**Kick-off: classroom rover with a robot arm, in kit form**

Secondary schools and university teaching labs want one kit for lessons in structures, control and programming. We will offer it from our catalogue: a two-wheeled rover with a three-axis arm and a two-fingered gripper. Pupils build it, program it, take it apart and pass it to the next class. Plan for 100 kits a year.

What it must do:

- Drive at 0.5 m/s on smooth indoor floors and table tops, and turn on the spot.
- Pick up a table-tennis ball (40 mm, 2.7 g) from the floor, anywhere from 200 to 250 mm ahead of the base.
- Hold 30 g with the arm stretched out level, at least 320 mm from the shoulder, in every direction that the arm can turn to, without tipping over.
- Turn the arm at least 120 degrees to either side of straight ahead.
- Work for a 30-minute lesson on one charge.

Limits and interfaces:

- The base, without the arm, fits a storage shelf bay 260 mm square.
- No more than 1.3 kg with cells, so that a pupil can carry it in one hand.
- It runs at 9.6 V from the rechargeable AA cells that schools already own. They must come out for charging.
- It takes the Arduino Uno R3 that schools already teach with (68.6 x 53.3 mm), with the USB socket usable in place.
- Pupils need space to wire small circuits of their own without soldering.

Handling:

- Pupils assemble the frame, and join the arm to it, with no tool but a screwdriver. The frame must survive being rebuilt in other layouts.
- Pupils will jam it. With every motor stalled, the supply must cut itself off.
- A teacher must be able to stop all motion with one switch, reached from above.

Use is indoors and dry. Processes and suppliers are open.

## Design

Two demands pull against each other. The arm has to hold 30 g at more than 320 mm, and the base has to stay inside 260 mm and light enough for one hand. So tipping, more than motor torque, will probably set the payload. The frame must also come apart and go together differently, again and again.

**One module for everything**

The obvious base is a sheet. Birch ply 260 mm square and 3 mm thick weighs about 140 g, which is less than the 240 g I allow for a built-up frame. But a sheet only offers the positions that I drill, and it gives the arm no height. I choose a module instead: four wooden dowels at the corners of a 26 mm square, held by cross-shaped connectors with sprung jaws. The dowels are 4.76 mm maple, which is 3/16 inch rod, and the long ones are 152.4 mm. Forty of these and 28 connectors make most of the frame and arm.

A jaw is 4.46 mm across when empty, so the dowel spreads it by 0.3 mm and is gripped. The throat is 4.1 mm, so a dowel snaps in from the side, or slides in from the end. A slit behind each jaw lets it spring.

Four trusses make a lower ring and four an upper ring, joined at the corners by plug-in quarter rings. Eight connectors between the rings hold them 52 mm apart. A ninth truss runs down the middle and carries the batteries.

**Standing on three points**

Two driven wheels of 66 mm stand 188 mm apart. Four driven wheels would need two more motors and would scrub in every turn. The third support is a skid under the front truss, directly below the arm's waist. Two front skids near the corners would widen the base, but four points rock on an uneven floor and can take the load off a driven wheel. For driving I accept the narrower triangle.

The worst heading is about 45 degrees aside, square to the line from wheel to skid. The arm then acts with its whole reach. Arm and 30 g load pull 100 g x 45 mm + 120 x 190 + 25 x 330 + 30 x 362 = 46.4 kg mm. The base holds back 0.70 kg x 68 mm = 47.6 kg mm; another 0.12 kg stands over the skid and has no lever. The far wheel, 136 mm from the line, keeps only some 10 g. It stands, but barely.

Four corner skids hang 2 mm clear of the floor, so they never lift the wheels. The rear two catch the frame if it rocks back, and the front two catch it when it leans aside. The line from wheel to front corner skid runs 54 mm outside the waist, and about that line the base holds back 0.70 kg x 88 mm = 61.6 kg mm against 46.4 - 0.275 x 54 = 31.6. The corner skid stands 41.5 mm beyond the line from wheel to middle skid, so the lean lowers the stretched grip by 2 / 41.5 x 362 = 17 mm. Straight ahead is then the worst heading, and there the base holds back 0.70 kg x 98 mm = 68.6 kg mm against 46.4. The front skid has a PTFE glide. With the arm down to pick, I estimate 6 N on it and 0.5 N of drag. The wheels then carry about 4.5 N and grip with 4.5 x 0.3 = 1.4 N.

Each wheel has a 1:48 gearmotor, good for 200 rpm: 3.33 x π x 0.066 = 0.69 m/s unloaded. The gearbox slides into a printed saddle, and the axle then locks it there. The axle's outer end runs in a clip on the outer dowels, so the gearbox shaft doesn't carry the wheel on an overhang.

**The arm**

The links are 118 mm from shoulder to elbow and 244 mm from elbow to grip, 362 mm in all. The shoulder axis is 167.5 mm above the floor. With the shoulder at 90 degrees and the elbow bent 37, the grip is at ball height 312 mm from the waist. With the elbow at its 105 degree limit it is there at 192 mm. The base ends 19 mm ahead of the waist, so the pick zone runs from 173 to 293 mm.

The shoulder needs 9.81 x 0.046 = 0.45 N m. A micro servo stalls at 0.18 N m and is out. A 20 kg cm servo stalls at 1.96 N m, and I rate it at half of that. Moving the 60 g elbow servo down to the shoulder, with a linkage, would take 0.06 x 128 = 7.7 kg mm off the tipping moment. But a linkage fits only one length of arm, and pupils are to rebuild the kit in other layouts. So each servo sits at its own joint, and I pay for it with a thin tipping margin. Waist, shoulder and elbow use the same type, with 270 degrees of travel.

Shoulder and elbow share two prints. A yoke on the lower link holds the servo's aluminium horn in one leg. A bracket on the upper link holds the case. A 4 mm steel pin opposite the horn carries the other side, so the servo shaft isn't a cantilever.

At the waist the arm's tilt would bend the servo's output. A coupler 16 mm in diameter therefore turns in a fixed plate with 0.3 mm of play. Four bundled dowels lead the torque from the coupler up to the shoulder yoke, locked by a cross screw at each end.

The links hold by friction. I estimate 29 N per yoke jaw, so the elbow yoke slips at 2 x 29 x 0.026 = 1.5 N m. That is three times the 0.45 N m of the stretched arm, but PETG that stays spread slowly loses its grip, so the force left after a term has to be measured. It is also below the servo's stall, so a jammed elbow pulls the jaws along the dowels. To prevent that, the shield must limit the elbow's current to under 1.5 / 1.96 x 2 = 1.5 A, which it doesn't do yet.

Each finger has its own micro servo. At its rated 0.09 N m it presses with 0.09 / 0.066 = 1.4 N. Holding 30 g at a friction of 0.3 takes 0.3 / 0.6 = 0.5 N.

**Twenty printed shapes**

At 100 kits a year, twenty small shapes don't justify moulds. I print them in PETG filament, which is tough enough for springs. Printing decides how each part lies: jaws must bend within the layers, so connectors, clips and skids lie flat, and yokes and brackets stand on their connector ends. That puts the bracket's spine across the layers, so it is 7 mm thick with five perimeters. Dowels are sawn against a stop.

**Power, boards and leads**

Eight NiMH AA cells give 9.6 V. Their box lies in two sprung clips on the middle truss. A holder snaps over it and carries the Uno. For charging, the holder comes off with its boards and the box lifts out. A solderless breadboard is stuck on the lid for pupils' circuits.

I design one board, a four-layer shield of the Uno's size. It has two 6 V converters of 5 A each, one for the arm and one for waist and wheels. A resettable fuse holds 2.6 A and trips at 5 A. With everything jammed I expect 6.5 A. A slide switch on top turns both converters off. The program names these parts, but doesn't draw them.

Arm leads are held to the dowels by releasable ties, with slack loops at each joint.

**Building it**

Trusses come first; the two side ones get their wheel drives before their outer dowels, because the wheel runs between the dowels. Then come the skids, and the lower ring is closed round the middle truss. Battery, holder and breadboard go in from above. The upper ring, with the waist unit in it, presses down on the lower one. Turret, upper arm and forearm follow, then the boards and leads. The steel pins need pressing, and the heavy battery leads and the motor leads need soldering, so gripper, brackets, box and gearmotors leave us ready-made.

**Check against the brief**

- Base: met, 228 x 225 mm over clips and skids.
- Mass: met on paper. My first estimate is 0.95 kg; adding up the parts with all eight cells gives 1.07 kg. To be weighed.
- 30 g at 320 mm: to be tested. On paper it stands at rest, at 362 mm and 45 degrees aside, but the 10 g left on the far wheel is less than my masses may be wrong by, and parts that hold the elbow without current would use it up at (47.6 - 46.4) / 118 = 0.010 kg. The frame then leans onto a front corner skid. Programs must start and stop the shoulder gently there, and the test must show that the skid catches the frame.
- Floor pick: the reach is met, 173 to 293 mm. Whether the fingers find the ball's middle each time, with the play in the waist, is to be tested.
- Arm turn: met, 135 degrees each way.
- Speed: 0.69 m/s unloaded, about 0.6 with the glide dragging. To be tested.
- Turning on the spot: to be tested. With the arm down to pick, the glide resists with 0.5 N x 98 mm = 49 N mm, and the wheels' grip gives 1.4 x 94 = 130 N mm. With the arm stretched aside the far wheel has hardly any grip, so the rover should travel with its arm drawn back.
- Lesson on one charge: 1.3 Ah / 1.9 A = 41 minutes. To be tested.
- 9.6 V, removable cells, Uno and own circuits: met.
- USB socket usable in place: missed as drawn. The waist and shoulder leads cross some 14 mm in front of its mouth, in the plug's way, and must be led round it. The USB socket faces a dowel 38 mm away and needs a right-angle lead.
- Screwdriver only: met for frame and arm joints. Repeated rebuilding is to be tested. Plain cable ties would have to be cut and replaced each time, which takes a cutter, so the ties are releasable and open by hand.
- Cut-off with all motors stalled: to be tested. I expect 6.5 A, and the fuse trips at 5 A. A single jam is missed: one stalled servo draws 2 A and won't trip the fuse. That puts 6 x 2 = 12 W into a case that pupils touch, so each motor needs its own timed cut-off on the shield, set below its stall current, and the two fingers, which now share a port there, need one each. The currents and times that let a start pass but catch a stall have still to be worked out.
- Stop switch: missed for a raised arm. One switch on top cuts every motor, but the servos have no brake, so the arm sinks. Before release, shoulder and elbow must be made to hold it without current. If friction does that, the shoulder servo has to lift 0.45 + 0.45 = 0.90 N m, barely under the 0.98 I rate it at, so lifting is then to be tested.

One more weakness is mine. The waist's play of 0.3 mm, over a bore 9 mm high between its chamfers, would allow 0.3 / 9 x 362 = 12 mm of droop at the stretched grip if the servo's own bearings didn't help. If the floor pick suffers from it, the plate needs a longer or closer bore.

**Open points**

The model that follows doesn't have these yet:

- Before release: a holding arm, protection for each motor, servo leads clear of the USB socket.

design.py (build123d, millimetres) builds the pieces and their assembly, and ends with product, the parts list, where each made piece names the folder of its shop programs. Its other words: bodies: what moves as one, the first standing still; joins: how the copies of a body hold; joints: a tree, each at 0 in the pose drawn; loose: taken away before the rest moves; rolls: how it runs on the floor; cables: drawn only; order: each copy with the way it comes from, and how far; show: about six seconds of the product at work; along: threaded on before the wire is fixed; yearly: how many are made in a year; spec: the ratings, loads, sizes and flows of such a product; drives: what moves each axis; tools: tool points with their payload. Part 1 of 3:

FILE: design.py
"""A two-wheeled rover of dowels and printed connectors, with a three-axis arm and two fingers."""

import functools
import math
from collections import defaultdict

from build123d import *


# The kit's module: four dowels at the corners of a square
DOWEL_D, DOWEL_EDGE = 4.76, 0.3  # 3/16 inch rod, its edges broken by tumbling
LONG_DOWEL = 152.4  # 6 inch
PITCH = 26
HALF = PITCH / 2
CONNECTOR_T = 13
JAW_SET = 0.3  # a jaw is a spring: it is drawn and printed so much narrower than the dowel that spreads it
CORE_BORE, CORE_MOUTH = 4.68, 1  # the sockets of the bundled dowels, which a cross screw locks
JAW_R = 4.4
THROAT = 4.1
LIP = 1.9  # from the dowel's axis to where the throat flares
SLIT_W, SLIT_ROOT, SHORT_SLIT = 1.2, 7, 8.6  # the short slit makes the stiffer jaws of the arm
BAY_AT, BAY_FLOOR = 17.8, 8.3  # the hollow sides between the legs
SOCKET, PLUG, PLUG_L = 9.5, 9.55, 12  # the square socket takes a plug or four dowels
PLUG_NOSE, PRONG_T, BARB, BARB_OUT = 0.8, 2.2, 0.35, 1.6
JAW_ROUND = 0.7
RIB_AT = 3.25
CROSS_HOLE = 5
LEAD_IN = 0.4
RUNNING = 0.4  # play where a print turns or slides

# Frame
TRUSS_AT = 94  # from the middle of the robot to the middle of each truss
CORNER_R = TRUSS_AT - LONG_DOWEL / 2
WHEEL_R, WHEEL_W, WHEEL_X = 33, 13, -4
LOWER_Z, MIDDLE_Z, UPPER_Z = (WHEEL_R + k * PITCH for k in range(3))
RISER_AT = 56.5  # the connectors of the middle tier, from the middle of their side
SKID_T, SKID_SLIT, SKID_EYE, SKID_EYE_AT = 10, (8.4, -9.6), 3.6, 13
FRONT_CLEAR = 0.2  # the front skid is long enough to keep the frame level
CORNER_CLEAR = 2  # more than a wheel drops between two lobes, so that the skids never lift it off the floor
SKIDS_AT = {"front": [0, -57.5, 57.5], "rear": [-57.5, 57.5]}  # the one in the middle bears on the floor
GLIDE_D, GLIDE_T, GLIDE_STEM, GLIDE_STEM_L = 8, 0.8, 3, 3  # in the sole of the front skid
COLLAR_W, COLLAR_T, LINK_CHAMFER = 12.5, 1.6, 0.7
CLIP_T, CLIP_HALF, CLIP_BACK, CLIP_LIP = 8, 19.3, 9.5, 2.9
PLATE_CLIP_T, PLATE_CLIP_BACK = 9.5, 8
TENON_W, TENON_T, TENON_AT, SNUG = 4.5, 3, 5, 0.04
TENON_PRONG, TENON_SLIT, TENON_ROOT, TENON_BARB = 1.1, 0.7, 1, 0.4
TEE_HALF, TEE_W, TEE_DROP = 18, 19, 3.8  # the middle truss hangs so much lower than the ring
TEE_SLOT = TRUSS_AT - HALF - LONG_DOWEL / 2 - TENON_T

# Wheel drive: x forward, y inward from the inner dowels, on the axle
LOBES, NOTCH_W, NOTCH_DEPTH = 14, 7.2, 3
LOBE_ROUND, NOTCH_ROUND, WHEEL_CHAMFER = 4, 1, 0.8
RIM_R, HUB_R, SPOKES, SPOKE_W = 25, 8.5, 3, 3.2
SPOKE_SPIRAL = [(6, 80), (16.5, 8), (28, -7)]  # radius and angle
SPOKE_BACK, DISH_R = 3, 20  # the spokes lie so far behind the rim's outer face, and rise to it from this radius
RIM_ROUND, HUB_ROUND, HUB_WELL_R, HUB_WELL = 3, 1.5, 7, 2
WHEEL_TURN = 69
WHEEL_Y = -(HALF - WHEEL_W / 2)
MOTOR_W, MOTOR_H, MOTOR_ROUND = 18.8, 22.4, 4  # TT gearmotor
MOTOR_NOSE, MOTOR_BOX, MOTOR_NECK, MOTOR_CAN, MOTOR_END = -11.2, 25.8, 37, 48, 53
MOTOR_MID, MOTOR_Y = HALF, HALF - MOTOR_W / 2
MOTOR_HOLES = [(20.5, -8.75), (20.5, 8.75)]
SHAFT_D, SHAFT_FLATS, SHAFT_OUT = 5.4, 3.7, 9
SADDLE_L, SADDLE_W, SADDLE_H, SADDLE_ROUND = 26, 34, 35.2, 2.5
SADDLE_POST, SADDLE_SLIT_AT = 8, 14.6  # each leaf stands on a post, over two slits
SADDLE_LIP, SADDLE_MOUTH, SADDLE_PLAY, SHAFT_WAY, AXLE_WAY = 1.2, 0.8, 0.2, 6.4, 11
JOURNAL_D, JOURNAL_L, AXLE_CORNER, AXLE_COLLAR = 6, 6.5, 6.4, 14
AXLE_CLIP_T, AXLE_CLIP_BACK, AXLE_SLOT_AT, AXLE_SLOT_T = 10, 7, 2.6, 2.2
PILOT_D, CLEAR_D = 2.3, 3.3  # for 2.9 tapping screws

# Electronics
BOX_L, BOX_W, BOX_H, BOX_EDGE = 69, 125, 19, 0.6  # 8 x AA battery box
BOX_X, BOX_Z = -14, 55
CELL_D, CELL_L, CELL_PITCH, CELL_COUNT = 14.3, 50.3, 15, 8  # IEC HR6
BOX_WALL, BOX_SEAM, LID_SKIRT, CELL_Y = 1.6, 12, 0.8, -4
SWITCH_X, LEADS_X, SWITCH_Z = -52, -41, 7  # on the box's left side
DECK_Z = LOWER_Z + HALF - TEE_DROP  # the middle truss's upper dowels
BOX_FLOOR, BOX_TOP = BOX_Z - DECK_Z, BOX_Z + BOX_H - DECK_Z
BOX_CLIPS_X, BOX_CLIP_W, BOX_CLIP_T, BOX_CLIP_BEAD = (-38, -1), 9, 3.6, 2.8  # their front faces
BOX_CLIP_BULGE, BOX_CLIP_WAIST, BOX_CLIP_BEND = 2.2, 10, 3.8
BOX_SET = 0.25  # the sprung beads of clips and holder are drawn and printed so far into the box
FOOT_R, FOOT_SLIT, FOOT_SLIT_L = 3.8, 3.6, 7.5
HOLDER_X, HOLDER_W, HOLDER_HALF = -10.4, 19.4, 50.5  # its near catch fills the gap between jack and USB socket
BAR_T, BAR_LIFT, PAD_AT, PAD_W, HOLDER_BEAD = 3.4, 1, 25, 4, 2
POST_AT, POST_W, POST_ROUND, LEAF_T, LEAF_KNEE, LOOP_H, LOOP_BEND = 13.5, 4, 2.5, 2.4, 38, 8, 2.5
CATCH_H, CATCH_PLAY, NEAR_CATCH, FAR_CATCH, LEDGE, TAIL_H = 9, 0.2, 0.8, 1.3, 3, 2.4  # the far ledge is as short as its catch, clear of the ICSP header's solder tails
BOARD_L, BOARD_W, BOARD_T, PIN_PITCH = 68.6, 53.3, 1.6, 2.54  # Arduino Uno R3
UNO_X, UNO_Z, SHIELD_Z, SHIELD_CORNER = 2, 88.5, 101.6, 1.5
HEADER_H, PIN_W, PLUG_H = 8.5, 0.64, 14
HEADERS = [(18.8, 50.8, 10), (45.72, 50.8, 8), (27.94, 2.54, 8), (50.8, 2.54, 6)]  # first pin and ways
JACK_V, JACK_Z, USB_V = 7.6, 6.5, 38.1
SERVO_PINS, PORTS = (8.6, 45.72), ("shoulder", "elbow", "fingers", "waist")
SERVO_PORTS = len(PORTS)
FIELD_AT, FIELD_COLUMNS, FIELD_ROWS = (30.48, 42.7), 11, 3  # spare holes for the user's own parts
TERMINAL_PITCH, TERMINAL_H = 3.5, 8.5
TERMINALS = {"near motors": (4.2, 21.5, -90, 5), "far motors": (64.4, 13.5, 90, 5), "arm rail": (3.6, 48.8, -90, 2), "base rail": (19.5, 3.8, 0, 2)}  # middle, turn and ways
POWER_AT, POWER_PITCH, POWER_WAYS, POWER_HOLE = (60.5, 41.4), 3.96, 4, 1.7  # JST VH socket under the shield
POWER_W, POWER_L, POWER_H, POWER_BACK, POWER_MOUTH, POWER_PLUG_L = 15.8, 13.5, 8.5, 2, 9, 13
BREAD_L, BREAD_W, BREAD_H, BREAD_X, BREAD_Z = 82, 55, 8.5, 33.5, BOX_Z + BOX_H
BREAD_RAIL = 22.86

# DS3218 standard servo: z along the shaft from its base, x along the case
SERVO_L, SERVO_W, SERVO_H, SERVO_NOSE = 40, 20, 40.4, 10
SERVO_BASE, LUG_Z, LUG_T, LUG_W, LUG_SPAN = 8, 28, 3, 18, 54.5
LUG_HOLES, LUG_ACROSS = 49.5, 10
SERVO_MID = SERVO_L / 2 - SERVO_NOSE
SPLINE_D, SPLINE_TEETH, SPLINE_Z, SPLINE_TOP = 5.9, 25, 42.5, 46.5
HORN_Z, HORN_TOP, HORN_R, HORN_W, HORN_L, HORN_SEAT = 43, 49, 7, 8, 29, 47.7
HORN_HOLES = (19, 25)

# Waist
WAIST_SERVO_Z = 37
HUB_AF, HUB_H = 8, 8
COUPLER_D, COUPLER_Z = 16, WAIST_SERVO_Z + SPLINE_Z
COUPLER_FLOOR = COUPLER_Z + 10.4  # under the screw's head
BEARING_R, BEARING_SLOT, BEARING_TOP = 14.5, 2.6, 110.4
BEARING_Z = UPPER_Z + HALF + BEARING_SLOT
COUPLER_NECK, COUPLER_CONE, HEAD_WAY = 12.4, (3, 7), 6.6
COLUMN_W, COLUMN_H, COLUMN_AT, LUG_FRAME_W, LUG_FRAME_H, LUG_FRAME_FLOOR, BEARING_TAIL_W = 8, 15, 3.3, 21.2, 9, 4.1, 19
TURRET_Z = BEARING_TOP + RUNNING
COUPLER_GRIP, YOKE_GRIP, WAIST_PLAY = 18, 11, 0.3
CORE_Z = TURRET_Z - COUPLER_GRIP
LOCK_Z, LOCK_SEAT, LOCK_HOLE = 97.5, 6.3, 2.4  # the cross screw below the bearing plate, its head from the axis, and its clearance hole

# Shoulder and elbow: y along the axis toward the horn, z along the link
SHOULDER_Z, UPPER_ARM = 167.5, 118
SERVO_Y = -15
YOKE_FOOT = -34
YOKE_TOP = YOKE_FOOT + CONNECTOR_T
LEG_R, PIVOT_LEG, HORN_LEG = 9, (-29, -23), (28.2, 33.5)
LEG_ROUND, LEG_CHAMFER, GUSSET_TOP, GUSSET_RUN = 6, 1.8, -12.5, 9.5
LEAD_WAY_AT, LEAD_WAY_L, LEAD_WAY_W = -12.5, 10, 7
HORN_PILOT_L, LUG_PILOT_L = 7.6, 7.4
BLOCK_Z, BLOCK_TOP = SERVO_L - SERVO_NOSE, 49
SPINE_Y, SPINE_W, SPINE_ROUND, WING_W, WING_Y, WING_TOP = -22.5, 20.6, 5.5, 26, -7, 18
SPINE_WEB = [(9.5, -16), (8.5, -12), (4, -7)]  # half of what fills the block's bay behind the spine
POCKET_Y = SERVO_Y - RUNNING  # the servo seats on its lug, and its base stays clear of the spine
SEAT_H, SEAT_SLOPE_TOP, BLOCK_HOLE = 8.5, 14, 4.2
PIN_D, PIN_L, PIN_OUT, PIN_PRESS = 4, 10, 3, 0.03  # pivot pins
PIN_SOCKET = PIN_D + RUNNING
TURRET_DOWEL = SHOULDER_Z + YOKE_TOP - TURRET_Z
CORE_DOWEL = SHOULDER_Z + YOKE_FOOT + YOKE_GRIP - CORE_Z
ARM_DOWEL = UPPER_ARM + YOKE_TOP - BLOCK_Z

# Gripper: x along the forearm from the finger's axis, z along that axis
FOREARM_END = BLOCK_Z + LONG_DOWEL
FINGER_AT = 178
MOUNT_BACK, MOUNT_FRONT, MOUNT_FLOOR = -25, FOREARM_END - CONNECTOR_T - FINGER_AT, -13.4
MICRO_L, MICRO_W, MICRO_H, MICRO_NOSE, MICRO_Z = 22.8, 12.2, 22.7, 6, -8.7  # SG90 micro servo
MICRO_LUG, MICRO_LUG_T, MICRO_SPAN, MICRO_HOLES = 15.9, 2.5, 32.2, 28
MICRO_MID = MICRO_NOSE - MICRO_L / 2
MICRO_TOWER, MICRO_TOP, MICRO_SPLINE = 26.7, 30, 4.8
MICRO_HORN_Z, MICRO_HORN_TOP, MICRO_HORN_L, MICRO_HORN_T, MICRO_HUB_R = 27.3, 31.3, 16, 1.6, 3.5
FORK_BACK, FORK_FACE, FORK_ARM = 17, 29, 4.4
FORK_TOP, FORK_TOP_W, FORK_FOOT, FORK_FOOT_W = 23, 11, -21, 14
FORK_LOBE, FORK_WINDOW_AT, FORK_WINDOW = [(5, 6.2), (10, 11.2), (10.4, 16.2)], 13, (7, 6)
TONGUE_W, MICRO_PILOT_D, MICRO_PILOT_L = 14, 1.7, 7.6
FINGER_RIBS, GROOVE_R, GROOVE_OUT = 8, 2, 1.2
VEE_DEPTH, VEE_HALF = 0.8, 4.2  # the ribs dip toward the middle of the face, and cradle a ball
CLAW_BACK, CLAW_NOSE, CLAW_TIP, CLAW_FACE, CLAW_HEEL, CLAW_THROAT = (55, 1.8), (80.4, -12.5), (78, -16), (59, -11.8), (40.5, -16.3), (37, -8.2)
CLAW_WINDOW = [(47, 0.8), (58, -2.6), (68, -9), (58, -8.3), (47, -9.6), (42.4, -4.4)]  # ends and middles of three arcs
BALL_D, GRIP_AT, BALL_RISE = 40, 244, 11.1  # the tool point lies on the fingers' mid-plane; the ball, laid in by hand, rests above it

WAIST, SHOULDER, ELBOW, GRIP = -46.5, 3, 101, 4.5
CARRY = {"shoulder": -40, "elbow": -55}

UP = (Align.CENTER, Align.CENTER, Align.MIN)
DOWN = (Align.CENTER, Align.CENTER, Align.MAX)
CORNERS = [(i, j) for i in (-1, 1) for j in (-1, 1)]
FOUR_JAWS = [(i * HALF, j * HALF) for i, j in CORNERS]
TWO_JAWS = [(-HALF, 0), (HALF, 0)]


# ---- Shared outlines


def mirrored(side):
    """The corners of an outline that is symmetric about Y, from those of its right side."""
    return [*side, *[(-x, y) for x, y in reversed(side)]]


@functools.cache
def jaw_void():
    """The room in one empty jaw: two arcs of the dowel's radius, each set in from the origin, and a throat that flares toward +Y."""
    with BuildSketch() as s:
        with Locations((JAW_SET / 2, 0)):
            Circle(DOWEL_D / 2)
        with Locations((-JAW_SET / 2, 0)):
            Circle(DOWEL_D / 2, mode=Mode.INTERSECT)
        Polygon(*mirrored([(THROAT / 2, 0), (THROAT / 2, LIP), (THROAT / 2 + 1, LIP + 3)]), align=None)
    return s.sketch


def jaw_mouths(length):
    """Lead-ins for both ends of a jaw."""
    r = DOWEL_D / 2 - JAW_SET / 4
    with BuildPart() as p:
        with BuildSketch(Plane.XZ):
            Polygon((0, 0), (r + LEAD_IN, 0), (r - LEAD_IN, 2 * LEAD_IN), (r - LEAD_IN, length - 2 * LEAD_IN), (r + LEAD_IN, length), (0, length), align=None)
        revolve(axis=Axis.Z)
    return p.part


def square_socket(depth, through=False):
    """The room in a square socket whose mouth is at z = 0, with its lead-in."""
    mouth = SOCKET + 2 * LEAD_IN
    levels = [(0, mouth), (LEAD_IN, SOCKET)] + ([(depth - LEAD_IN, SOCKET), (depth, mouth)] if through else [(depth, SOCKET)])
    with BuildPart() as p:
        for z, size in levels:
            with BuildSketch(Plane.XY.offset(z)):
                Rectangle(size, size)
        loft(ruled=True)
    return p.part


def core_socket(depth):
    """The room for four bundled dowels, its mouth at z = 0. Ribs reach between them; each bore has a lead-in, and ends in a cone that stops its dowel"""
    r = CORE_BORE / 2
    with BuildPart() as bore:
        with BuildSketch(Plane.XZ):
            Polygon((0, 0), (r + CORE_MOUTH, 0), (r, 1.5 * CORE_MOUTH), (r, depth - DOWEL_EDGE), (r - 1, depth - DOWEL_EDGE + 1), (0, depth - DOWEL_EDGE + 1), align=None)
        revolve(axis=Axis.Z)
    with BuildPart() as p:
        Box(2 * RIB_AT, 2 * RIB_AT, depth + 1, align=UP)
        with GridLocations(DOWEL_D, DOWEL_D, 2, 2):
            add(bore.part)
    return p.part


def pin_seat(depth, d=PIN_D):
    """The room for a pin, which presses on six flats and leaves the corners to give"""
    with BuildPart() as p:
        with BuildSketch():
            RegularPolygon((d - PIN_PRESS) / 2, 6, major_radius=False)
        extrude(amount=depth)
        Cone(d / 2 + LEAD_IN + 0.1, d / 2 - LEAD_IN, 2 * LEAD_IN, align=UP)
    return p.part


@functools.cache
def barbed_plug(depth):
    """Two prongs that stand on z = 0; their barbs click into the far lead-in of a socket so deep, and a firm pull frees them"""
    side, tip, seat = PLUG / 2, depth + BARB_OUT, depth - LEAD_IN + 0.1
    with BuildPart() as p:
        with BuildSketch(Plane.XZ):
            Polygon(*mirrored([(side, 0), (side, seat), (side + BARB, seat + BARB), (side + BARB, depth + 0.3), (side - 0.3, tip)]), align=None)
            with Locations((0, tip + 0.4)):
                SlotOverall(2 * tip, PLUG - 2 * PRONG_T, rotation=90, mode=Mode.SUBTRACT)
        extrude(amount=side, both=True)
    return p.part


def leg_slits(root):
    """The slits that let a connector's four jaws spring, each with a round root."""
    with BuildSketch() as s:
        for i, j in CORNERS:
            SlotCenterPoint((i * (HALF + root) / 2, j * (HALF + root) / 2), (i * HALF, j * HALF), SLIT_W)
    return s.sketch


@functools.cache
def cross_profile(slit_root=SLIT_ROOT):
    """The connector's outline: four slit legs, whose jaws open toward +Y and -Y."""
    lean = math.atan2(BAY_AT - HALF, HALF)
    tx, ty, tip = HALF - JAW_R * math.cos(lean), HALF + JAW_R * math.sin(lean), HALF + JAW_R / math.sqrt(2)
    with BuildSketch() as s:
        with BuildLine():
            for turn in range(0, 360, 90):
                for arc in ([(-tx, ty), (0, BAY_FLOOR), (tx, ty)], [(tx, ty), (tip, tip), (ty, tx)]):
                    ThreePointArc(*[Vector(q).rotate(Axis.Z, turn) for q in arc])
        make_face()
        for i, j in CORNERS:
            with Locations(Location((i * HALF, j * HALF), 90 - 90 * j)):
                add(jaw_void(), mode=Mode.SUBTRACT)
        add(leg_slits(slit_root), mode=Mode.SUBTRACT)
        fillet([v for v in s.vertices() if abs(v.Y) > HALF + LIP + 1], JAW_ROUND)
    return s.sketch


def clip_profile(slot_at, back=CLIP_BACK, slot_t=TENON_T):
    """A bar that hooks over two dowels, jaws toward -Y. Its two slots let the hooks spring, and take a plate's tenons."""
    with BuildSketch() as s:
        with Locations((0, (back - CLIP_LIP) / 2)):
            Rectangle(2 * CLIP_HALF, back + CLIP_LIP)
        fillet(s.vertices().group_by(Axis.Y)[-1], back)
        fillet(s.vertices().group_by(Axis.Y)[0], 2)
        with Locations([Location(at, 180) for at in TWO_JAWS]):
            add(jaw_void(), mode=Mode.SUBTRACT)
        root = TENON_AT - TENON_W / 2
        for i in (-1, 1):
            slot = [(root, slot_at), (HALF - 3.5, slot_at), (HALF - 1, 0), (HALF + 0.5, 1), (HALF - 2.5, slot_at + slot_t), (root, slot_at + slot_t)]
            Polygon(*[(i * x, y) for x, y in slot[::i]], align=None, mode=Mode.SUBTRACT)
    return s.sketch


def spline_profile(d, teeth):
    with BuildSketch() as s:
        Polygon(*[Vector(d / 2 - 0.3 * (k % 2), 0).rotate(Axis.Z, 180 * k / teeth) for k in range(2 * teeth)], align=None)
    return s.sketch


def flatted(d, flats):
    """A circle with two flats, which face +Y and -Y."""
    with BuildSketch() as s:
        Circle(d / 2)
        Rectangle(d + 1, flats, mode=Mode.INTERSECT)
    return s.sketch


def sunk_head(d, depth):
    """The room round a cross-head screw that lies in a well, whose mouth is at z = 0."""
    with BuildPart() as p:
        Cylinder(d / 2, depth, align=DOWN)
        with Locations((0, 0, -depth)):
            Cylinder(d / 2 - 0.3, depth - 0.3, align=UP, mode=Mode.SUBTRACT)
        for turn in (0, 90):
            Box(d / 2, 0.4, depth, rotation=(0, 0, turn), align=DOWN)
    return p.part


def across(y):
    """A sketch plane square to Y at y, with X to the right and Z up; it extrudes toward -Y."""
    return Plane.XZ.offset(-y)


def facing(origin, normal, x_dir=(1, 0, 0)):
    return Plane(origin=origin, x_dir=x_dir, z_dir=normal).location


# ---- Dowels


def dowel(length):
    with BuildPart() as p:
        Cylinder(DOWEL_D / 2, length, align=UP)
        chamfer(p.edges().filter_by(GeomType.CIRCLE), DOWEL_EDGE)
    return p.part


def make_long_dowel():
    return dowel(LONG_DOWEL)


def make_arm_dowel():
    return dowel(ARM_DOWEL)


def make_turret_dowel():
    return dowel(TURRET_DOWEL)


def make_core_dowel():
    return dowel(CORE_DOWEL)


# ---- Frame


def make_connector():
    with BuildPart() as p:
        extrude(cross_profile(), CONNECTOR_T)
        add(square_socket(CONNECTOR_T, through=True), mode=Mode.SUBTRACT)
        with Locations(FOUR_JAWS):
            add(jaw_mouths(CONNECTOR_T), mode=Mode.SUBTRACT)
        with Locations((0, 0, CONNECTOR_T / 2)):
            for turn in ((90, 0, 0), (0, 90, 0)):
                Cylinder(CROSS_HOLE / 2, PITCH, rotation=turn, mode=Mode.SUBTRACT)
    return p.part


def make_corner_link():
    """A quarter ring about Z, with a collar and a barbed plug at each end."""
    with BuildPart() as p:
        with BuildSketch(Plane.XZ) as section:
            with Locations((CORNER_R, 0)):
                Rectangle(PLUG, PLUG)
            chamfer(section.vertices(), LINK_CHAMFER)
        revolve(axis=Axis.Z, revolution_arc=90)
        with Locations(facing((CORNER_R, 0, 0), (0, -1, 0)), facing((0, CORNER_R, 0), (-1, 0, 0), (0, 1, 0))):
            Box(COLLAR_W, PLUG, COLLAR_T, align=DOWN)
            add(barbed_plug(CONNECTOR_T))
    return p.part


def skid(clear):
    """A runner that hangs under two dowels."""
    drop = LOWER_Z - HALF - clear
    with BuildPart() as p:
        with BuildSketch() as s:
            Ellipse(HALF + JAW_R + 0.1, drop)
            Rectangle(2 * PITCH, PITCH, align=(Align.CENTER, Align.MIN), mode=Mode.SUBTRACT)
            with Locations(TWO_JAWS):
                Circle(JAW_R)
                add(jaw_void(), mode=Mode.SUBTRACT)
            with Locations((0, 1)):
                Circle(HALF - JAW_R + 0.2, mode=Mode.SUBTRACT)
            for i in (-1, 1):
                SlotCenterPoint((i * (HALF + SKID_SLIT[0]) / 2, SKID_SLIT[1] / 2), (i * HALF, 0), SLIT_W, mode=Mode.SUBTRACT)
            with Locations((0, -SKID_EYE_AT)):
                Circle(SKID_EYE / 2, mode=Mode.SUBTRACT)
            fillet([v for v in s.vertices() if v.Y > LIP + 1], JAW_ROUND)
        extrude(amount=SKID_T)
        with Locations(TWO_JAWS):
            add(jaw_mouths(SKID_T), mode=Mode.SUBTRACT)
    return p.part


def make_front_skid():
    """Its sole is flat, with a seat for the glide's stem."""
    sole = FRONT_CLEAR + GLIDE_T + HALF - LOWER_Z
    with BuildPart() as p:
        add(skid(FRONT_CLEAR))
        split(bisect_by=across(sole), keep=Keep.BOTTOM)
        with Locations(facing((0, sole, SKID_T / 2), (0, 1, 0))):
            add(pin_seat(GLIDE_STEM_L + 0.2, GLIDE_STEM), mode=Mode.SUBTRACT)
    return p.part


def make_glide():
    with BuildPart() as p:
        Cylinder(GLIDE_D / 2, GLIDE_T, align=UP)
        fillet(p.edges().group_by(Axis.Z)[0], GLIDE_T - 0.2)
        Cylinder(GLIDE_STEM / 2, GLIDE_T + GLIDE_STEM_L, align=UP)
        chamfer(p.edges().group_by(Axis.Z)[-1], LEAD_IN)
    return p.part


def make_corner_skid():
    return skid(CORNER_CLEAR)


def make_plate_clip():
    with BuildPart() as p:
        extrude(clip_profile(TEE_SLOT, PLATE_CLIP_BACK), PLATE_CLIP_T)
        with Locations(TWO_JAWS):
            add(jaw_mouths(PLATE_CLIP_T), mode=Mode.SUBTRACT)
    return p.part


def tenons(span, clip_t=CLIP_T):
    """Two tenons that run along Y, lying on z = 0, through two clips that stand span apart. The inner edge of each end is a prong, whose barb catches behind its clip."""
    inner, outer = TENON_AT - TENON_W / 2, TENON_AT + TENON_W / 2
    root, face = span / 2 + TENON_ROOT, span / 2 + clip_t
    slit, barb, tip = inner + TENON_PRONG, inner - TENON_BARB, face + BARB_OUT
    with BuildPart() as p:
        with BuildSketch():
            Polygon((inner, 0), (outer, 0), (outer, face - LEAD_IN), (outer - LEAD_IN, face), (slit + TENON_SLIT, face), (slit + TENON_SLIT, root), (slit, root),
                    (slit, tip), (inner + 0.2, tip), (barb, face + 0.5), (barb, face + 0.1), (inner, face + 0.1), align=None)
            mirror(about=Plane.YZ)
            mirror(about=Plane.XZ)
        extrude(amount=TENON_T)
        chamfer([e for e in p.edges().filter_by(Axis.X) if abs(abs(e.center().Y) - face) < 0.01], LEAD_IN)
    return p.part


def make_tee_plate():
    """Joins the end of the middle truss to the side of another, between two plate clips"""
    with BuildPart() as p:
        Box(TEE_W, 2 * TEE_HALF, TENON_T, align=UP)
        add(tenons(2 * TEE_HALF, PLATE_CLIP_T))
        with Locations((TEE_DROP, 0, TENON_T)):
            Box(PLUG, PLUG, PLUG_L, align=UP)  # no barb: the closed ring holds the middle truss between two of these
        chamfer(p.edges().group_by(Axis.Z)[-1], PLUG_NOSE)
    return p.part


# ---- Wheel drive


def make_wheel():
    with BuildPart() as p:
        with BuildSketch() as s:
            Circle(WHEEL_R)
            with PolarLocations(WHEEL_R, LOBES):
                Polygon((-NOTCH_DEPTH, 0), (NOTCH_DEPTH, -NOTCH_W), (NOTCH_DEPTH, NOTCH_W), align=None, mode=Mode.SUBTRACT)
            fillet([v for v in s.vertices() if math.hypot(v.X, v.Y) > WHEEL_R - 0.1], LOBE_ROUND)
            fillet([v for v in s.vertices() if math.hypot(v.X, v.Y) < WHEEL_R - NOTCH_DEPTH + 0.1], NOTCH_ROUND)
        extrude(amount=WHEEL_W)
        chamfer(p.edges().group_by(Axis.Z)[0] + p.edges().group_by(Axis.Z)[-1], WHEEL_CHAMFER)
        with BuildSketch() as windows:
            Circle(RIM_R)
            Circle(HUB_R, mode=Mode.SUBTRACT)
            for k in range(SPOKES):
                spiral = [Vector(r, 0).rotate(Axis.Z, turn + 360 * k / SPOKES) for r, turn in SPOKE_SPIRAL]
                SlotArc(Edge.make_three_point_arc(*spiral), SPOKE_W, mode=Mode.SUBTRACT)
            fillet([v for v in windows.vertices() if math.hypot(v.X, v.Y) > RIM_R - 0.1], RIM_ROUND)
            fillet([v for v in windows.vertices() if math.hypot(v.X, v.Y) < HUB_R + 0.1], HUB_ROUND)
        extrude(amount=WHEEL_W, mode=Mode.SUBTRACT)
        with BuildSketch(Plane.XZ):
            Polygon((HUB_R, WHEEL_W), (HUB_R, WHEEL_W - SPOKE_BACK), (DISH_R, WHEEL_W - SPOKE_BACK), (RIM_R - 0.5, WHEEL_W), align=None)
        revolve(axis=Axis.Z, mode=Mode.SUBTRACT)
        with Locations((0, 0, WHEEL_W)):
            Hole(HUB_WELL_R, HUB_WELL)
        add(square_socket(WHEEL_W - HUB_WELL, through=True), mode=Mode.SUBTRACT)
    return p.part


def make_axle():
    """From the motor's flatted shaft at z = 0, past a collar that the wheel is pressed against, square through the wheel, to a journal in the axle clip."""
    shoulder = MOTOR_Y - 1 - WHEEL_Y
    end, nose, collar = shoulder + WHEEL_W + 0.5, SOCKET / 2 - 0.2, AXLE_COLLAR / 2
    with BuildPart() as p:
        with BuildSketch(Plane.XZ):
            Polygon((0, shoulder), (AXLE_CORNER, shoulder), (AXLE_CORNER, end - 1), (nose, end), (JOURNAL_D / 2, end), (JOURNAL_D / 2, end + JOURNAL_L - 0.5),
                    (JOURNAL_D / 2 - 0.5, end + JOURNAL_L), (0, end + JOURNAL_L), align=None)
        revolve(axis=Axis.Z)
        Box(PLUG, PLUG, end + JOURNAL_L, align=UP, mode=Mode.INTERSECT)
        with BuildSketch(Plane.XZ):
            Polygon((0, 0), (nose, 0), (nose, shoulder - 0.6 - collar + nose), (collar, shoulder - 0.6), (collar, shoulder), (0, shoulder), align=None)
        revolve(axis=Axis.Z)
        extrude(flatted(SHAFT_D - 0.04, SHAFT_FLATS - 0.04), SHAFT_OUT - 0.5, mode=Mode.SUBTRACT)  # TT motor shaft
        chamfer(p.faces().sort_by(Axis.Z)[0].inner_wires()[0].edges(), LEAD_IN)
    return p.part


def make_axle_clip():
    """Hooks over the two outer dowels; its block is the axle's outer bearing."""
    block = HALF - WHEEL_W / 2 - 1
    with BuildPart() as p:
        extrude(clip_profile(AXLE_SLOT_AT, AXLE_CLIP_BACK, AXLE_SLOT_T), AXLE_CLIP_T)
        with Locations((0, -block, 0)):
            Box(2 * (HALF - 3.4), block - CLIP_LIP, AXLE_CLIP_T, align=(Align.CENTER, Align.MIN, Align.MIN))
        with Locations(facing((0, -block, AXLE_CLIP_T / 2), (0, -1, 0))):
            CounterSinkHole((JOURNAL_D + RUNNING) / 2, (JOURNAL_D + RUNNING) / 2 + LEAD_IN, JOURNAL_L, 90)
        with Locations(TWO_JAWS):
            add(jaw_mouths(AXLE_CLIP_T), mode=Mode.SUBTRACT)
    return p.part


def gearbox_profile(play=0):
    """The side of the gearbox, about its shaft."""
    with BuildSketch() as s:
        with Locations((MOTOR_NOSE, 0)):
            Rectangle(MOTOR_BOX - MOTOR_NOSE, MOTOR_H + play, align=(Align.MIN, Align.CENTER))
        fillet(s.vertices().group_by(Axis.X)[0], MOTOR_ROUND)
    return s.sketch


def make_motor_saddle():
    """A sleeve round the gearbox, between two long leaves whose ends fork into jaws: one pair takes the inner dowels, the other is free.
    The gearbox is pushed in against two lips, its shafts along the slots in the sides; the axle, too thick for its slot, then locks it in.
    """
    rear, mouth = (Plane.YZ.offset(i * SADDLE_L / 2).shift_origin((i * SADDLE_L / 2, MOTOR_MID, 0)) for i in (-1, 1))
    window = MOTOR_W + SADDLE_PLAY
    with BuildPart() as p:
        with BuildSketch(rear):
            RectangleRounded(SADDLE_W, SADDLE_H, SADDLE_ROUND)
            Rectangle(window, MOTOR_H - 2 * SADDLE_LIP, mode=Mode.SUBTRACT)
            for i, j in CORNERS:
                with Locations(Location((i * HALF, j * HALF), -90 * i)):
                    add(jaw_void(), mode=Mode.SUBTRACT)
                slit = Edge.make_tangent_arc((i * (SADDLE_POST + SLIT_W) / 2, j * SADDLE_SLIT_AT), (i, 0), (i * HALF, j * HALF))
                SlotArc(slit, SLIT_W, mode=Mode.SUBTRACT)
        extrude(amount=SADDLE_L)
        with BuildSketch(across(MOTOR_MID)):
            add(gearbox_profile(-SNUG))
        extrude(amount=window / 2, both=True, mode=Mode.SUBTRACT)
        for depth, flare in ((2 * SADDLE_MOUTH, -SADDLE_PLAY), (0, SADDLE_MOUTH)):
            with BuildSketch(mouth.offset(-depth)):
                Rectangle(window + flare, MOTOR_H + flare)
        loft(mode=Mode.SUBTRACT)
        with BuildSketch(across(MOTOR_MID)):
            SlotCenterPoint((SADDLE_L / 2, 0), (0, 0), SHAFT_WAY)
        extrude(amount=SADDLE_W, both=True, mode=Mode.SUBTRACT)
        with BuildSketch(across(MOTOR_MID)):
            RegularPolygon(AXLE_WAY / 2, 8, major_radius=False, rotation=22.5)
        extrude(amount=SADDLE_W, mode=Mode.SUBTRACT)
        with Locations([rear.location * Pos(at) for at in FOUR_JAWS]):
            add(jaw_mouths(SADDLE_L), mode=Mode.SUBTRACT)
    return p.part


def make_gearbox():
    with BuildPart() as p:
        with BuildSketch(across(MOTOR_Y + MOTOR_W)):
            add(gearbox_profile())
            Circle(SHAFT_D / 2 + 0.05, mode=Mode.SUBTRACT)
            with Locations(MOTOR_HOLES):
                Circle(1.5, mode=Mode.SUBTRACT)
        extrude(amount=MOTOR_W)
        with Locations(facing((MOTOR_BOX, MOTOR_MID, 0), (1, 0, 0), (0, 0, 1))):
            with BuildPart(mode=Mode.PRIVATE) as neck:
                extrude(flatted(MOTOR_H, 17), MOTOR_NECK - MOTOR_BOX)
                with Locations((0, 0, 5)):
                    Box(5, 21, 2.5)  # lugs of the motor strap
            add(neck.part)
        with Locations((MOTOR_NOSE - 2.5, MOTOR_MID, 0)):
            Box(5, 2.5, 5)
            Cylinder(1.4, 3, rotation=(90, 0, 0), mode=Mode.SUBTRACT)
        with Locations(facing((11, MOTOR_Y, 0), (0, -1, 0))):
            Cylinder(2, 2, align=UP)
        with Locations([facing((MOTOR_BOX - 2.5, MOTOR_Y, z), (0, -1, 0)) for z in (-5, 5)]):
            add(sunk_head(3.6, 1.2), mode=Mode.SUBTRACT)  # housing screws
    return p.part


def make_motor_can():
    with BuildPart() as p:
        extrude(flatted(20, 15), MOTOR_CAN - MOTOR_NECK)
    return p.part


def make_motor_end():
    length = MOTOR_END - MOTOR_CAN
    with BuildPart() as p:
        extrude(flatted(20, 15), length)
        Cylinder(4.8, length + 1.5, align=UP)
        with Locations([(x, -8.5, length / 2) for x in (-4, 4)]):
            Box(2, 2.2, 0.4)  # solder tags
    return p.part


def make_motor_shaft():
    with BuildPart() as p:
        extrude(flatted(SHAFT_D, SHAFT_FLATS), MOTOR_W / 2 + SHAFT_OUT, both=True)
        Cylinder(SHAFT_D / 2, MOTOR_W + 1.6)
    return p.part


# ---- Electronics


def strip(corners, thickness, bend):
    """A round-ended strip along a line of corners, bent at each to a radius."""
    with BuildSketch() as s:
        with BuildLine():
            FilletPolyline(*corners, radius=bend)
            offset(amount=thickness / 2)
        make_face()
    return s.sketch


def bead(radius, face, way):
    """A round hook that bears on the box's chamfered edge at 45 degrees, above its top (way 1) or below its floor (-1)."""
    out = radius / math.sqrt(2) - BOX_EDGE / 2
    with BuildSketch() as s:
        with Locations((BOX_L / 2 + out - BOX_SET, face + way * out)):
            Circle(radius)
    return s.sketch


def make_battery_clip():
    """A cradle on two sprung feet; the beads on its bowed sides click over the battery box's upper edges, and press it down."""
    side, floor = (BOX_L + BOX_CLIP_T) / 2, BOX_FLOOR - BOX_CLIP_T / 2
    with BuildPart() as p:
        with BuildSketch() as s:
            add(strip([(0, floor), (side + BOX_CLIP_BULGE, floor), (side, BOX_FLOOR + BOX_CLIP_WAIST), (side + LEAD_IN, BOX_TOP + 1)], BOX_CLIP_T, BOX_CLIP_BEND))
            add(bead(BOX_CLIP_BEAD, BOX_TOP, 1))
            with Locations((HALF, 0)):
                Circle(FOOT_R)
                Rectangle(2 * FOOT_R, floor, align=(Align.CENTER, Align.MIN))
                RectangleRounded(FOOT_SLIT, FOOT_SLIT_L, 1.2, align=(Align.CENTER, Align.MIN), mode=Mode.SUBTRACT)
                add(jaw_void(), rotation=180, mode=Mode.SUBTRACT)
            fillet([v for v in s.vertices() if abs(abs(v.X - HALF) - FOOT_R) < 0.01 and v.Y > FOOT_SLIT_L], POST_ROUND)
            fillet(s.vertices().group_by(Axis.Y)[0], LEAD_IN)
            mirror(about=Plane.YZ)
        extrude(amount=BOX_CLIP_W)
        with Locations(TWO_JAWS):
            add(jaw_mouths(BOX_CLIP_W), mode=Mode.SUBTRACT)
    return p.part


def holder_side(catch, ledge):
    """One side of the holder, toward +X. Above the bar: a post, a sloping leaf, a loop and the controller's catch. Below it: a second loop, and a leg down the battery box."""
    seat, edge, bar = UNO_Z - DECK_Z, BOARD_L / 2, BOX_TOP + BAR_LIFT
    end, leg, roof = HOLDER_HALF - LEAF_T / 2, (BOX_L + LEAF_T) / 2, BOARD_T + CATCH_PLAY
    arm, root = seat - LEAF_T / 2, seat - TAIL_H - LEAF_T / 2
    leaf, under = arm - LOOP_H + LEAF_T, bar + BAR_T - LOOP_H
    post = POST_AT - (POST_W - LEAF_T) / 2
    with BuildSketch() as s:
        for level in (bar + LEAF_T / 2, bar + BAR_T - LEAF_T / 2):
            add(strip([(-LEAF_T, level), (end, level), (end, under), (leg + LEAD_IN, under), (leg, BOX_FLOOR - 1)], LEAF_T, LOOP_BEND))
        add(strip([(post, bar + BAR_T / 2), (post, root), (LEAF_KNEE, leaf), (end, leaf), (end, arm), (edge + LEAF_T / 2, arm)], LEAF_T, LOOP_BEND))
        with Locations((POST_AT, bar)):
            Rectangle(POST_W / 2, root - bar, align=(Align.MIN, Align.MIN))
        fillet([v for v in s.vertices() if abs(abs(v.X - POST_AT) - POST_W / 2) < 0.01 and abs(v.Y - bar - BAR_T) < 0.01], POST_ROUND)
        add(bead(HOLDER_BEAD, BOX_FLOOR, -1))
        with Locations((PAD_AT, BOX_TOP)):
            Rectangle(PAD_W, BAR_LIFT, align=(Align.CENTER, Align.MIN))
        hook = [(-ledge, -LEAF_T), (LEAF_T + 2, -LEAF_T), (LEAF_T + 2, 0), (LEAF_T + 0.6, 2), (LEAF_T + 0.6, CATCH_H), (1.6, CATCH_H), (LEAD_IN, 4), (-catch, roof + LEAD_IN), (-catch, roof), (0, roof), (0, 0), (-ledge, 0)]
        Polygon(*[(edge + x, seat + y) for x, y in hook], align=None)
    return s.sketch


def make_electronics_holder():
    """A double clip of one outline: it snaps down over the battery box, between the two battery clips, and catches the controller's ends above."""
    with BuildPart() as p:
        with BuildSketch():
            add(holder_side(FAR_CATCH, FAR_CATCH))
            mirror(about=Plane.YZ, mode=Mode.REPLACE)
            add(holder_side(NEAR_CATCH, LEDGE))
        extrude(amount=HOLDER_W)
    return p.part


CELLS = [((k - (CELL_COUNT - 1) / 2) * CELL_PITCH, 1 - 2 * (k % 2)) for k in range(CELL_COUNT)]  # place along the box, and which way the plus pole points


def box_outline(inset=0):
    with BuildSketch() as s:
        RectangleRounded(BOX_W - 2 * inset, BOX_L - 2 * inset, 2 - inset)
    return s.sketch


def make_battery_box():
    with BuildPart() as p:
        extrude(box_outline(), BOX_SEAM)
        chamfer(p.edges().group_by(Axis.Z)[0], BOX_EDGE)
        extrude(box_outline(LID_SKIRT), BOX_H - BOX_WALL)
        with Locations((0, CELL_Y, BOX_WALL)):
            Box(CELL_COUNT * CELL_PITCH, CELL_L + 4, BOX_H, align=UP, mode=Mode.SUBTRACT)
        with Locations([(x, CELL_Y + j * (CELL_L / 2 + 1), BOX_WALL + CELL_D / 2) for x, _ in CELLS for j in (-1, 1)]):
            Cylinder(3, 2, rotation=(90, 0, 0))  # sprung contacts
        with Locations((SWITCH_X, BOX_L / 2, SWITCH_Z)):
            Box(9, 4, 5, mode=Mode.SUBTRACT)
            with Locations((-2, 0, 0)):
                Box(3.5, 5, 4)  # slide switch
    return p.part


def make_battery_lid():
    height = BOX_H - BOX_SEAM
    with BuildPart() as p:
        extrude(box_outline(), height)
        chamfer(p.edges().group_by(Axis.Z)[-1], BOX_EDGE)
        chamfer(p.edges().group_by(Axis.Z)[0], 0.3)
        extrude(box_outline(LID_SKIRT + SNUG / 2), height - BOX_WALL, mode=Mode.SUBTRACT)
    return p.part


def make_cell():
    with BuildPart() as p:
        Cylinder(CELL_D / 2, CELL_L - 1.2, align=UP)
        chamfer(p.edges().filter_by(GeomType.CIRCLE), 0.4)
        Cylinder(2.55, CELL_L, align=UP)
    return p.part


def pin_row(ways, pitch=PIN_PITCH):
    return [((k - (ways - 1) / 2) * pitch, 0) for k in range(ways)]


def header_middle(header):
    u, v, ways = header
    return u + (ways - 1) * PIN_PITCH / 2, v


def make_controller():
    with BuildPart() as p:
        with BuildSketch():
            Polygon((0, 0), (66, 0), (66, 2.5), (BOARD_L, 5.1), (BOARD_L, 37.9), (66, 40.4), (66, 51.8), (64.5, BOARD_W), (0, BOARD_W), align=None)
            with Locations((13.97, 2.54), (15.24, 50.8), (66.04, 7.62), (66.04, 35.56)):
                Circle(1.6, mode=Mode.SUBTRACT)
        extrude(amount=BOARD_T)
        for u, v, length, width, height in ((46.5, 16.4, 36, 9, 7), (19.5, 34.5, 5, 5, 1), (18.7, 26.2, 11, 4.5, 3.5), (7.5, 17.5, 6.5, 6.5, 1.8), (6.3, 49.5, 6, 6, 3.5)):
            with Locations((u, v, BOARD_T)):
                Box(length, width, height, align=UP)  # ATmega328P, USB bridge, crystal, regulator, reset button
        with Locations((18, 9, BOARD_T), (25, 9, BOARD_T)):
            Cylinder(3.15, 5.6, align=UP)
        with Locations((64.9, 27.94, BOARD_T)):  # ICSP header, with its solder tails
            Box(2 * PIN_PITCH - 0.4, 3 * PIN_PITCH, 2.5, align=UP)
            with Locations((0, 0, -BOARD_T - 2)), GridLocations(PIN_PITCH, PIN_PITCH, 2, 3):
                Box(PIN_W, PIN_W, 12, align=UP)
    return p.part


def socket_strip(ways, tails=0):
    """A row of 0.1 inch sockets; a stacking header has long tails."""
    with BuildPart() as p:
        Box(ways * PIN_PITCH, 2.5, HEADER_H, align=UP)
        with Locations([(x, 0, HEADER_H) for x, _ in pin_row(ways)]):
            Box(PIN_W - 0.02, PIN_W - 0.02, 7, align=DOWN, mode=Mode.SUBTRACT)
            Box(1.4, 1.4, 0.6, align=DOWN, mode=Mode.SUBTRACT)
        if tails:
            with Locations(pin_row(ways)):
                Box(PIN_W, PIN_W, tails, align=DOWN)
    return p.part


def make_controller_socket(ways):
    return socket_strip(ways)


def make_stacking_header(ways):
    return socket_strip(ways, tails=11.5)


def make_usb_socket():
    with BuildPart() as p:
        Box(16, 12, 11, align=UP)  # USB type B
        with Locations((-8, 0, 5.5)):
            Box(17, 8.5, 7.8, mode=Mode.SUBTRACT)
            Box(9, 5.6, 3.2, align=(Align.MIN, Align.CENTER, Align.CENTER))
    return p.part


def make_power_jack():
    with BuildPart() as p:
        Box(3.5, 9, 11, align=(Align.MIN, Align.CENTER, Align.MIN))
        Box(14, 9, JACK_Z, align=(Align.MIN, Align.CENTER, Align.MIN))
        with Locations(facing((0, 0, JACK_Z), (1, 0, 0), (0, 1, 0))):
            Cylinder(4.2, 14, align=UP)
            Cylinder(2.74, 10, align=UP, mode=Mode.SUBTRACT)  # 5.5 x 2.1 barrel
    return p.part


def make_barrel_plug():
    with BuildPart() as p:
        Cylinder(2.75, 9.5, align=DOWN)
        Cylinder(4.8, 15, align=UP)
        Cylinder(2.4, 25, align=UP)
        for k in range(4):
            with Locations((0, 0, 16 + 2.3 * k)):
                Cylinder(4.3 - 0.4 * k, 1.4, align=UP)
    return p.part


def servo_pin(port, row):
    """Rows from the board's middle outward: ground, plus, signal."""
    return SERVO_PINS[0] + port * PIN_PITCH, SERVO_PINS[1] + row * PIN_PITCH


def terminal_pins(name):
    u, v, turn, ways = TERMINALS[name]
    return [tuple(Vector(u, v) + Vector(at).rotate(Axis.Z, turn))[:2] for at in pin_row(ways, TERMINAL_PITCH)]


def power_pins():
    """The cells' plus, their minus, a spare minus, and the pilot wire from the box's switch."""
    return [(POWER_AT[0], POWER_AT[1] + v) for v, _ in pin_row(POWER_WAYS, POWER_PITCH)]


def field_holes():
    return [(FIELD_AT[0] + i * PIN_PITCH, FIELD_AT[1] + j * PIN_PITCH) for i in range(FIELD_COLUMNS) for j in range(FIELD_ROWS)]


def power_plug_profile(play=0):
    """The section of the plug, with the key along one side."""
    with BuildSketch() as s:
        Rectangle(POWER_W - 1.6 + play, POWER_H - 2.4 + play)
        with Locations((POWER_PITCH, POWER_H / 2 - 1.2)):
            Rectangle(2, 1.2 + play)
    return s.sketch


POWER_SEAT = facing((POWER_L - POWER_BACK - POWER_MOUTH, 0, -POWER_H / 2), (1, 0, 0), (0, 1, 0))


def make_power_socket():
    """It hangs under the board, pins upward, with its mouth toward +X."""
    with BuildPart() as p:
        with Locations((-POWER_BACK, 0, 0)):
            Box(POWER_L, POWER_W, POWER_H, align=(Align.MIN, Align.CENTER, Align.MAX))
        with Locations([(0, v) for v, _ in pin_row(POWER_WAYS, POWER_PITCH)]):
            Box(1.14, 1.14, 3.2, align=UP)
        with BuildSketch(POWER_SEAT):
            add(power_plug_profile())
        extrude(amount=POWER_MOUTH, mode=Mode.SUBTRACT)
    return p.part


def make_power_plug():
    with BuildPart() as p:
        extrude(power_plug_profile(0.02), POWER_PLUG_L)
        with Locations([(x, 0, POWER_PLUG_L) for x, _ in pin_row(POWER_WAYS, POWER_PITCH)]):
            Box(2.6, 3, 4, align=DOWN, mode=Mode.SUBTRACT)
    return p.part

def make_shield():
    with BuildPart() as p:
        with BuildSketch():
            RectangleRounded(BOARD_L, BOARD_W, SHIELD_CORNER, align=(Align.MIN, Align.MIN))
            with Locations([(u + k * PIN_PITCH, v) for u, v, ways in HEADERS for k in range(ways)] + [servo_pin(k, row) for k in range(SERVO_PORTS) for row in range(3)] + field_holes()):
                Circle(0.5, mode=Mode.SUBTRACT)
            with Locations([at for name in TERMINALS for at in terminal_pins(name)]):
                Circle(0.6, mode=Mode.SUBTRACT)
            with Locations(power_pins()):
                Circle(POWER_HOLE / 2, mode=Mode.SUBTRACT)
        extrude(amount=BOARD_T)
    return p.part


def make_terminal(ways):
    """A screw terminal block; the wires enter from -Y."""
    with BuildPart() as p:
        with BuildSketch(Plane.YZ):
            Polygon((-3.5, 0), (3.5, 0), (3.5, 5), (2.2, TERMINAL_H), (-2.2, TERMINAL_H), (-3.5, 5.5), align=None)
        extrude(amount=ways * TERMINAL_PITCH / 2, both=True)
        with Locations(pin_row(ways, TERMINAL_PITCH)):
            Cylinder(0.5, 3.5, align=DOWN)
            with Locations((0, -3.5, 3)):
                Box(2.3, 9, 2.8, mode=Mode.SUBTRACT)
            with Locations((0, 0, TERMINAL_H)):
                Hole(1.3, 1.5)
    return p.part


def make_servo_header():
    with BuildPart() as p:
        Box(SERVO_PORTS * PIN_PITCH, 3 * PIN_PITCH, 2.5, align=UP)
        with Locations((0, 0, -3)):
            with GridLocations(PIN_PITCH, PIN_PITCH, SERVO_PORTS, 3):
                Box(PIN_W, PIN_W, 11.5, align=UP)
    return p.part


def make_plug(ways, male=False):
    """A 0.1 inch crimp housing, with pins or sockets below and the wires above."""
    with BuildPart() as p:
        Box(ways * PIN_PITCH - 0.04, 2.5, PLUG_H, align=UP)
        with Locations(pin_row(ways)):
            if male:
                Box(PIN_W, PIN_W, 6, align=DOWN)
            else:
                Box(PIN_W - 0.02, PIN_W - 0.02, 7, align=UP, mode=Mode.SUBTRACT)
            with Locations((0, 0, PLUG_H)):
                Box(1.7, 1.7, 3, align=DOWN, mode=Mode.SUBTRACT)
    return p.part


def make_lead_connector(rows=2):
    """A plug in its socket, with a row of three ways for each servo."""
    with BuildPart() as p:
        Box(3 * PIN_PITCH, rows * PIN_PITCH, 2 * PLUG_H)
        Box(3 * PIN_PITCH, rows * PIN_PITCH, 0.4, mode=Mode.SUBTRACT)
        Box(3 * PIN_PITCH - 0.5, rows * PIN_PITCH - 0.5, 0.4)
        with GridLocations(PIN_PITCH, PIN_PITCH, 3, rows):
            Box(1.4, 1.4, 2 * PLUG_H, mode=Mode.SUBTRACT)
    return p.part


def make_breadboard():
    """Two fields of five-hole rows, and a pair of supply rails along each side."""
    columns = [i * (k + 1.5) * PIN_PITCH for i in (-1, 1) for k in range(5)] + [i * BREAD_RAIL + x for i in (-1, 1) for x, _ in pin_row(2)]
    hole = Wire.make_rect(PIN_W - 0.02, PIN_W - 0.02)
    with BuildPart() as p:
        extrude(Face(Wire.make_rect(BREAD_W, BREAD_L), [Pos(x, y) * hole for x in columns for y, _ in pin_row(30)]), BREAD_H, dir=(0, 0, 1), clean=False)
        with BuildSketch(Plane.XY.offset(BREAD_H)):
            Rectangle(2.6, BREAD_L)
            with GridLocations(35, 0, 2, 1):
                Rectangle(0.6, BREAD_L)
        extrude(amount=-1.5, clean=False, mode=Mode.SUBTRACT)
    return p.part


TIE_REACH = 4.6  # from the dowel's axis to the middle of the wires


def make_cable_tie():
    with BuildPart() as p:
        with BuildSketch():
            with Locations((TIE_REACH / 2, 0)):
                SlotCenterToCenter(TIE_REACH, DOWEL_D + 1.6)
                SlotCenterToCenter(TIE_REACH, DOWEL_D, mode=Mode.SUBTRACT)
        extrude(amount=1.25, both=True)
        with Locations((TIE_REACH / 2, DOWEL_D / 2 + 2.1, 0)):
            Box(4, 3.4, 4.2)
    return p.part


# ---- Large servo


def servo_section():
    with BuildSketch() as s:
        with Locations((SERVO_MID, 0)):
            RectangleRounded(SERVO_L, SERVO_W, 1.2)
    return s.sketch


def make_servo_base():
    with BuildPart() as p:
        extrude(servo_section(), SERVO_BASE)
        chamfer(p.edges().group_by(Axis.Z)[0], 0.7)
        with Locations(facing((SERVO_MID, 0, 0), (0, 0, -1))):
            with GridLocations(SERVO_L - 6, SERVO_W - 6, 2, 2):
                add(sunk_head(3.8, 1.5), mode=Mode.SUBTRACT)  # case screws
        with Locations((-SERVO_NOSE, 0, SERVO_BASE / 2)):
            Box(6, 6.5, 3.6)  # grommet
    return p.part


def make_servo_shell():
    with BuildPart() as p:
        extrude(servo_section(), LUG_Z - SERVO_BASE)
    return p.part


def make_servo_cover():
    height = SERVO_H - LUG_Z
    with BuildPart() as p:
        extrude(servo_section(), height)
        with BuildSketch(Plane.XZ):
            for x, run in ((-SERVO_NOSE, 2.5), (SERVO_L - SERVO_NOSE, -4)):
                Polygon(*[(x, height), (x, height - 3), (x + run, height)][:: 1 if run > 0 else -1], align=None)
        extrude(amount=SERVO_W, both=True, mode=Mode.SUBTRACT)
        with BuildSketch():
            with Locations((SERVO_MID, 0)):
                RectangleRounded(LUG_SPAN, LUG_W, 1.5)
                with GridLocations(LUG_HOLES, LUG_ACROSS, 2, 2):
                    Circle(1.9, mode=Mode.SUBTRACT)
        extrude(amount=LUG_T)
        Cylinder(6.5, height + 1.6, align=UP)
        with Locations((0, 0, height + 1.6)):
            Hole(SPLINE_D / 2 + 0.05, 6)
    return p.part


def make_servo_output():
    with BuildPart() as p:
        Cylinder(SPLINE_D / 2, 6.4, align=DOWN)
        extrude(spline_profile(SPLINE_D, SPLINE_TEETH), SPLINE_TOP - SPLINE_Z)
        with Locations((0, 0, SPLINE_TOP - SPLINE_Z)):
            Hole(1.5, 6.5)
    return p.part


def make_arm_horn():
    """In the servo's coordinates; the arm points to -X."""
    with BuildPart() as p:
        with BuildSketch(Plane.XY.offset(SPLINE_TOP)):
            SlotCenterPoint((-(HORN_L - HORN_W / 2) / 2, 0), (0, 0), HORN_W)
            with Locations([(-at, 0) for at in HORN_HOLES]):
                Circle(1.55, mode=Mode.SUBTRACT)
        extrude(amount=HORN_TOP - SPLINE_TOP)
        with Locations((0, 0, HORN_Z)):
            Cylinder(HORN_R, HORN_TOP - HORN_Z, align=UP)
        with BuildSketch(Plane.XY.offset(HORN_Z)):
            add(spline_profile(SPLINE_D - 0.02, SPLINE_TEETH))
        extrude(amount=SPLINE_TOP - HORN_Z, mode=Mode.SUBTRACT)
        with Locations((0, 0, HORN_TOP)):
            CounterBoreHole(1.6, 3.1, HORN_TOP - HORN_SEAT)
        with Locations((4.7, 0, (HORN_Z + HORN_TOP) / 2)):
            Cylinder(0.9, 2 * HORN_R, rotation=(90, 0, 0), mode=Mode.SUBTRACT)
        with Locations(facing((4.7, -3.4, (HORN_Z + HORN_TOP) / 2), (0, -1, 0))):
            Cylinder(1.9, 3.4, align=UP)  # head of the hub's clamp screw
            with Locations((0, 0, 3.4)):
                Hole(0.8, 1.2)
    return p.part


def make_spline_hub():
    """A hexagon hub for the 25-tooth spline"""
    with BuildPart() as p:
        with BuildSketch():
            RegularPolygon(HUB_AF / 2, 6, major_radius=False)
            Circle(1.6, mode=Mode.SUBTRACT)
        extrude(amount=HUB_H)
        extrude(spline_profile(SPLINE_D - 0.02, SPLINE_TEETH), SPLINE_TOP - SPLINE_Z, mode=Mode.SUBTRACT)
    return p.part


# ---- Waist


def make_waist_plate():
    """Two clip bars on a column, for all four dowels of the truss; the slot below takes a lug of the servo, and two screws go up through it."""
    lug = WAIST_SERVO_Z + LUG_Z + LUG_T / 2 - UPPER_Z
    with BuildPart() as p:
        with BuildSketch() as s:
            with GridLocations(0, PITCH, 1, 2):
                add(clip_profile(BEARING_SLOT))
            with Locations((0, COLUMN_AT)):
                Rectangle(COLUMN_W, COLUMN_H)
            fillet([v for v in s.vertices() if abs(abs(v.X) - COLUMN_W / 2) < 0.01], 2.5)
            with Locations((0, lug - LUG_T / 2 - LUG_FRAME_FLOOR + LUG_FRAME_H / 2)):
                RectangleRounded(LUG_FRAME_W, LUG_FRAME_H, 1.5)
            with Locations((0, lug)):
                Rectangle(LUG_W + 0.2, LUG_T, mode=Mode.SUBTRACT)
        extrude(amount=CLIP_T)
        with Locations([facing((i * LUG_ACROSS / 2, lug - LUG_T / 2 - LUG_FRAME_FLOOR, (LUG_HOLES - SERVO_L) / 2), (0, -1, 0)) for i in (-1, 1)]):
            CounterBoreHole(PILOT_D / 2, CLEAR_D / 2, LUG_FRAME_FLOOR + 1, BEARING_SLOT - HALF - lug + LUG_T + LUG_FRAME_FLOOR)
        with Locations(FOUR_JAWS):
            add(jaw_mouths(CLIP_T), mode=Mode.SUBTRACT)
    return p.part


def make_bearing_plate():
    """Its barbed tenons tie the waist plates together; its bore takes the arm's tilt. The servo carries the arm's weight, and the plate's top catches a hand that leans on it."""
    height = BEARING_TOP - BEARING_Z
    with BuildPart() as p:
        with BuildSketch():
            Circle(BEARING_R)
            with Locations((0, SERVO_MID)):
                Rectangle(BEARING_TAIL_W, SERVO_L)
                Rectangle(2 * BEARING_R + 2, SERVO_L, mode=Mode.INTERSECT)
            Circle((COUPLER_D + WAIST_PLAY) / 2, mode=Mode.SUBTRACT)
        extrude(amount=height)
        chamfer(p.edges().group_by(Axis.Z)[-1] + p.faces().sort_by(Axis.Z)[0].inner_wires()[0].edges(), LEAD_IN)
        with BuildPart(mode=Mode.PRIVATE) as ends:
            with Locations((0, SERVO_MID)):
                add(tenons(SERVO_L))
            Cylinder(COUPLER_D / 2 + 1, 2 * height, mode=Mode.SUBTRACT)
        add(ends.part)
    return p.part
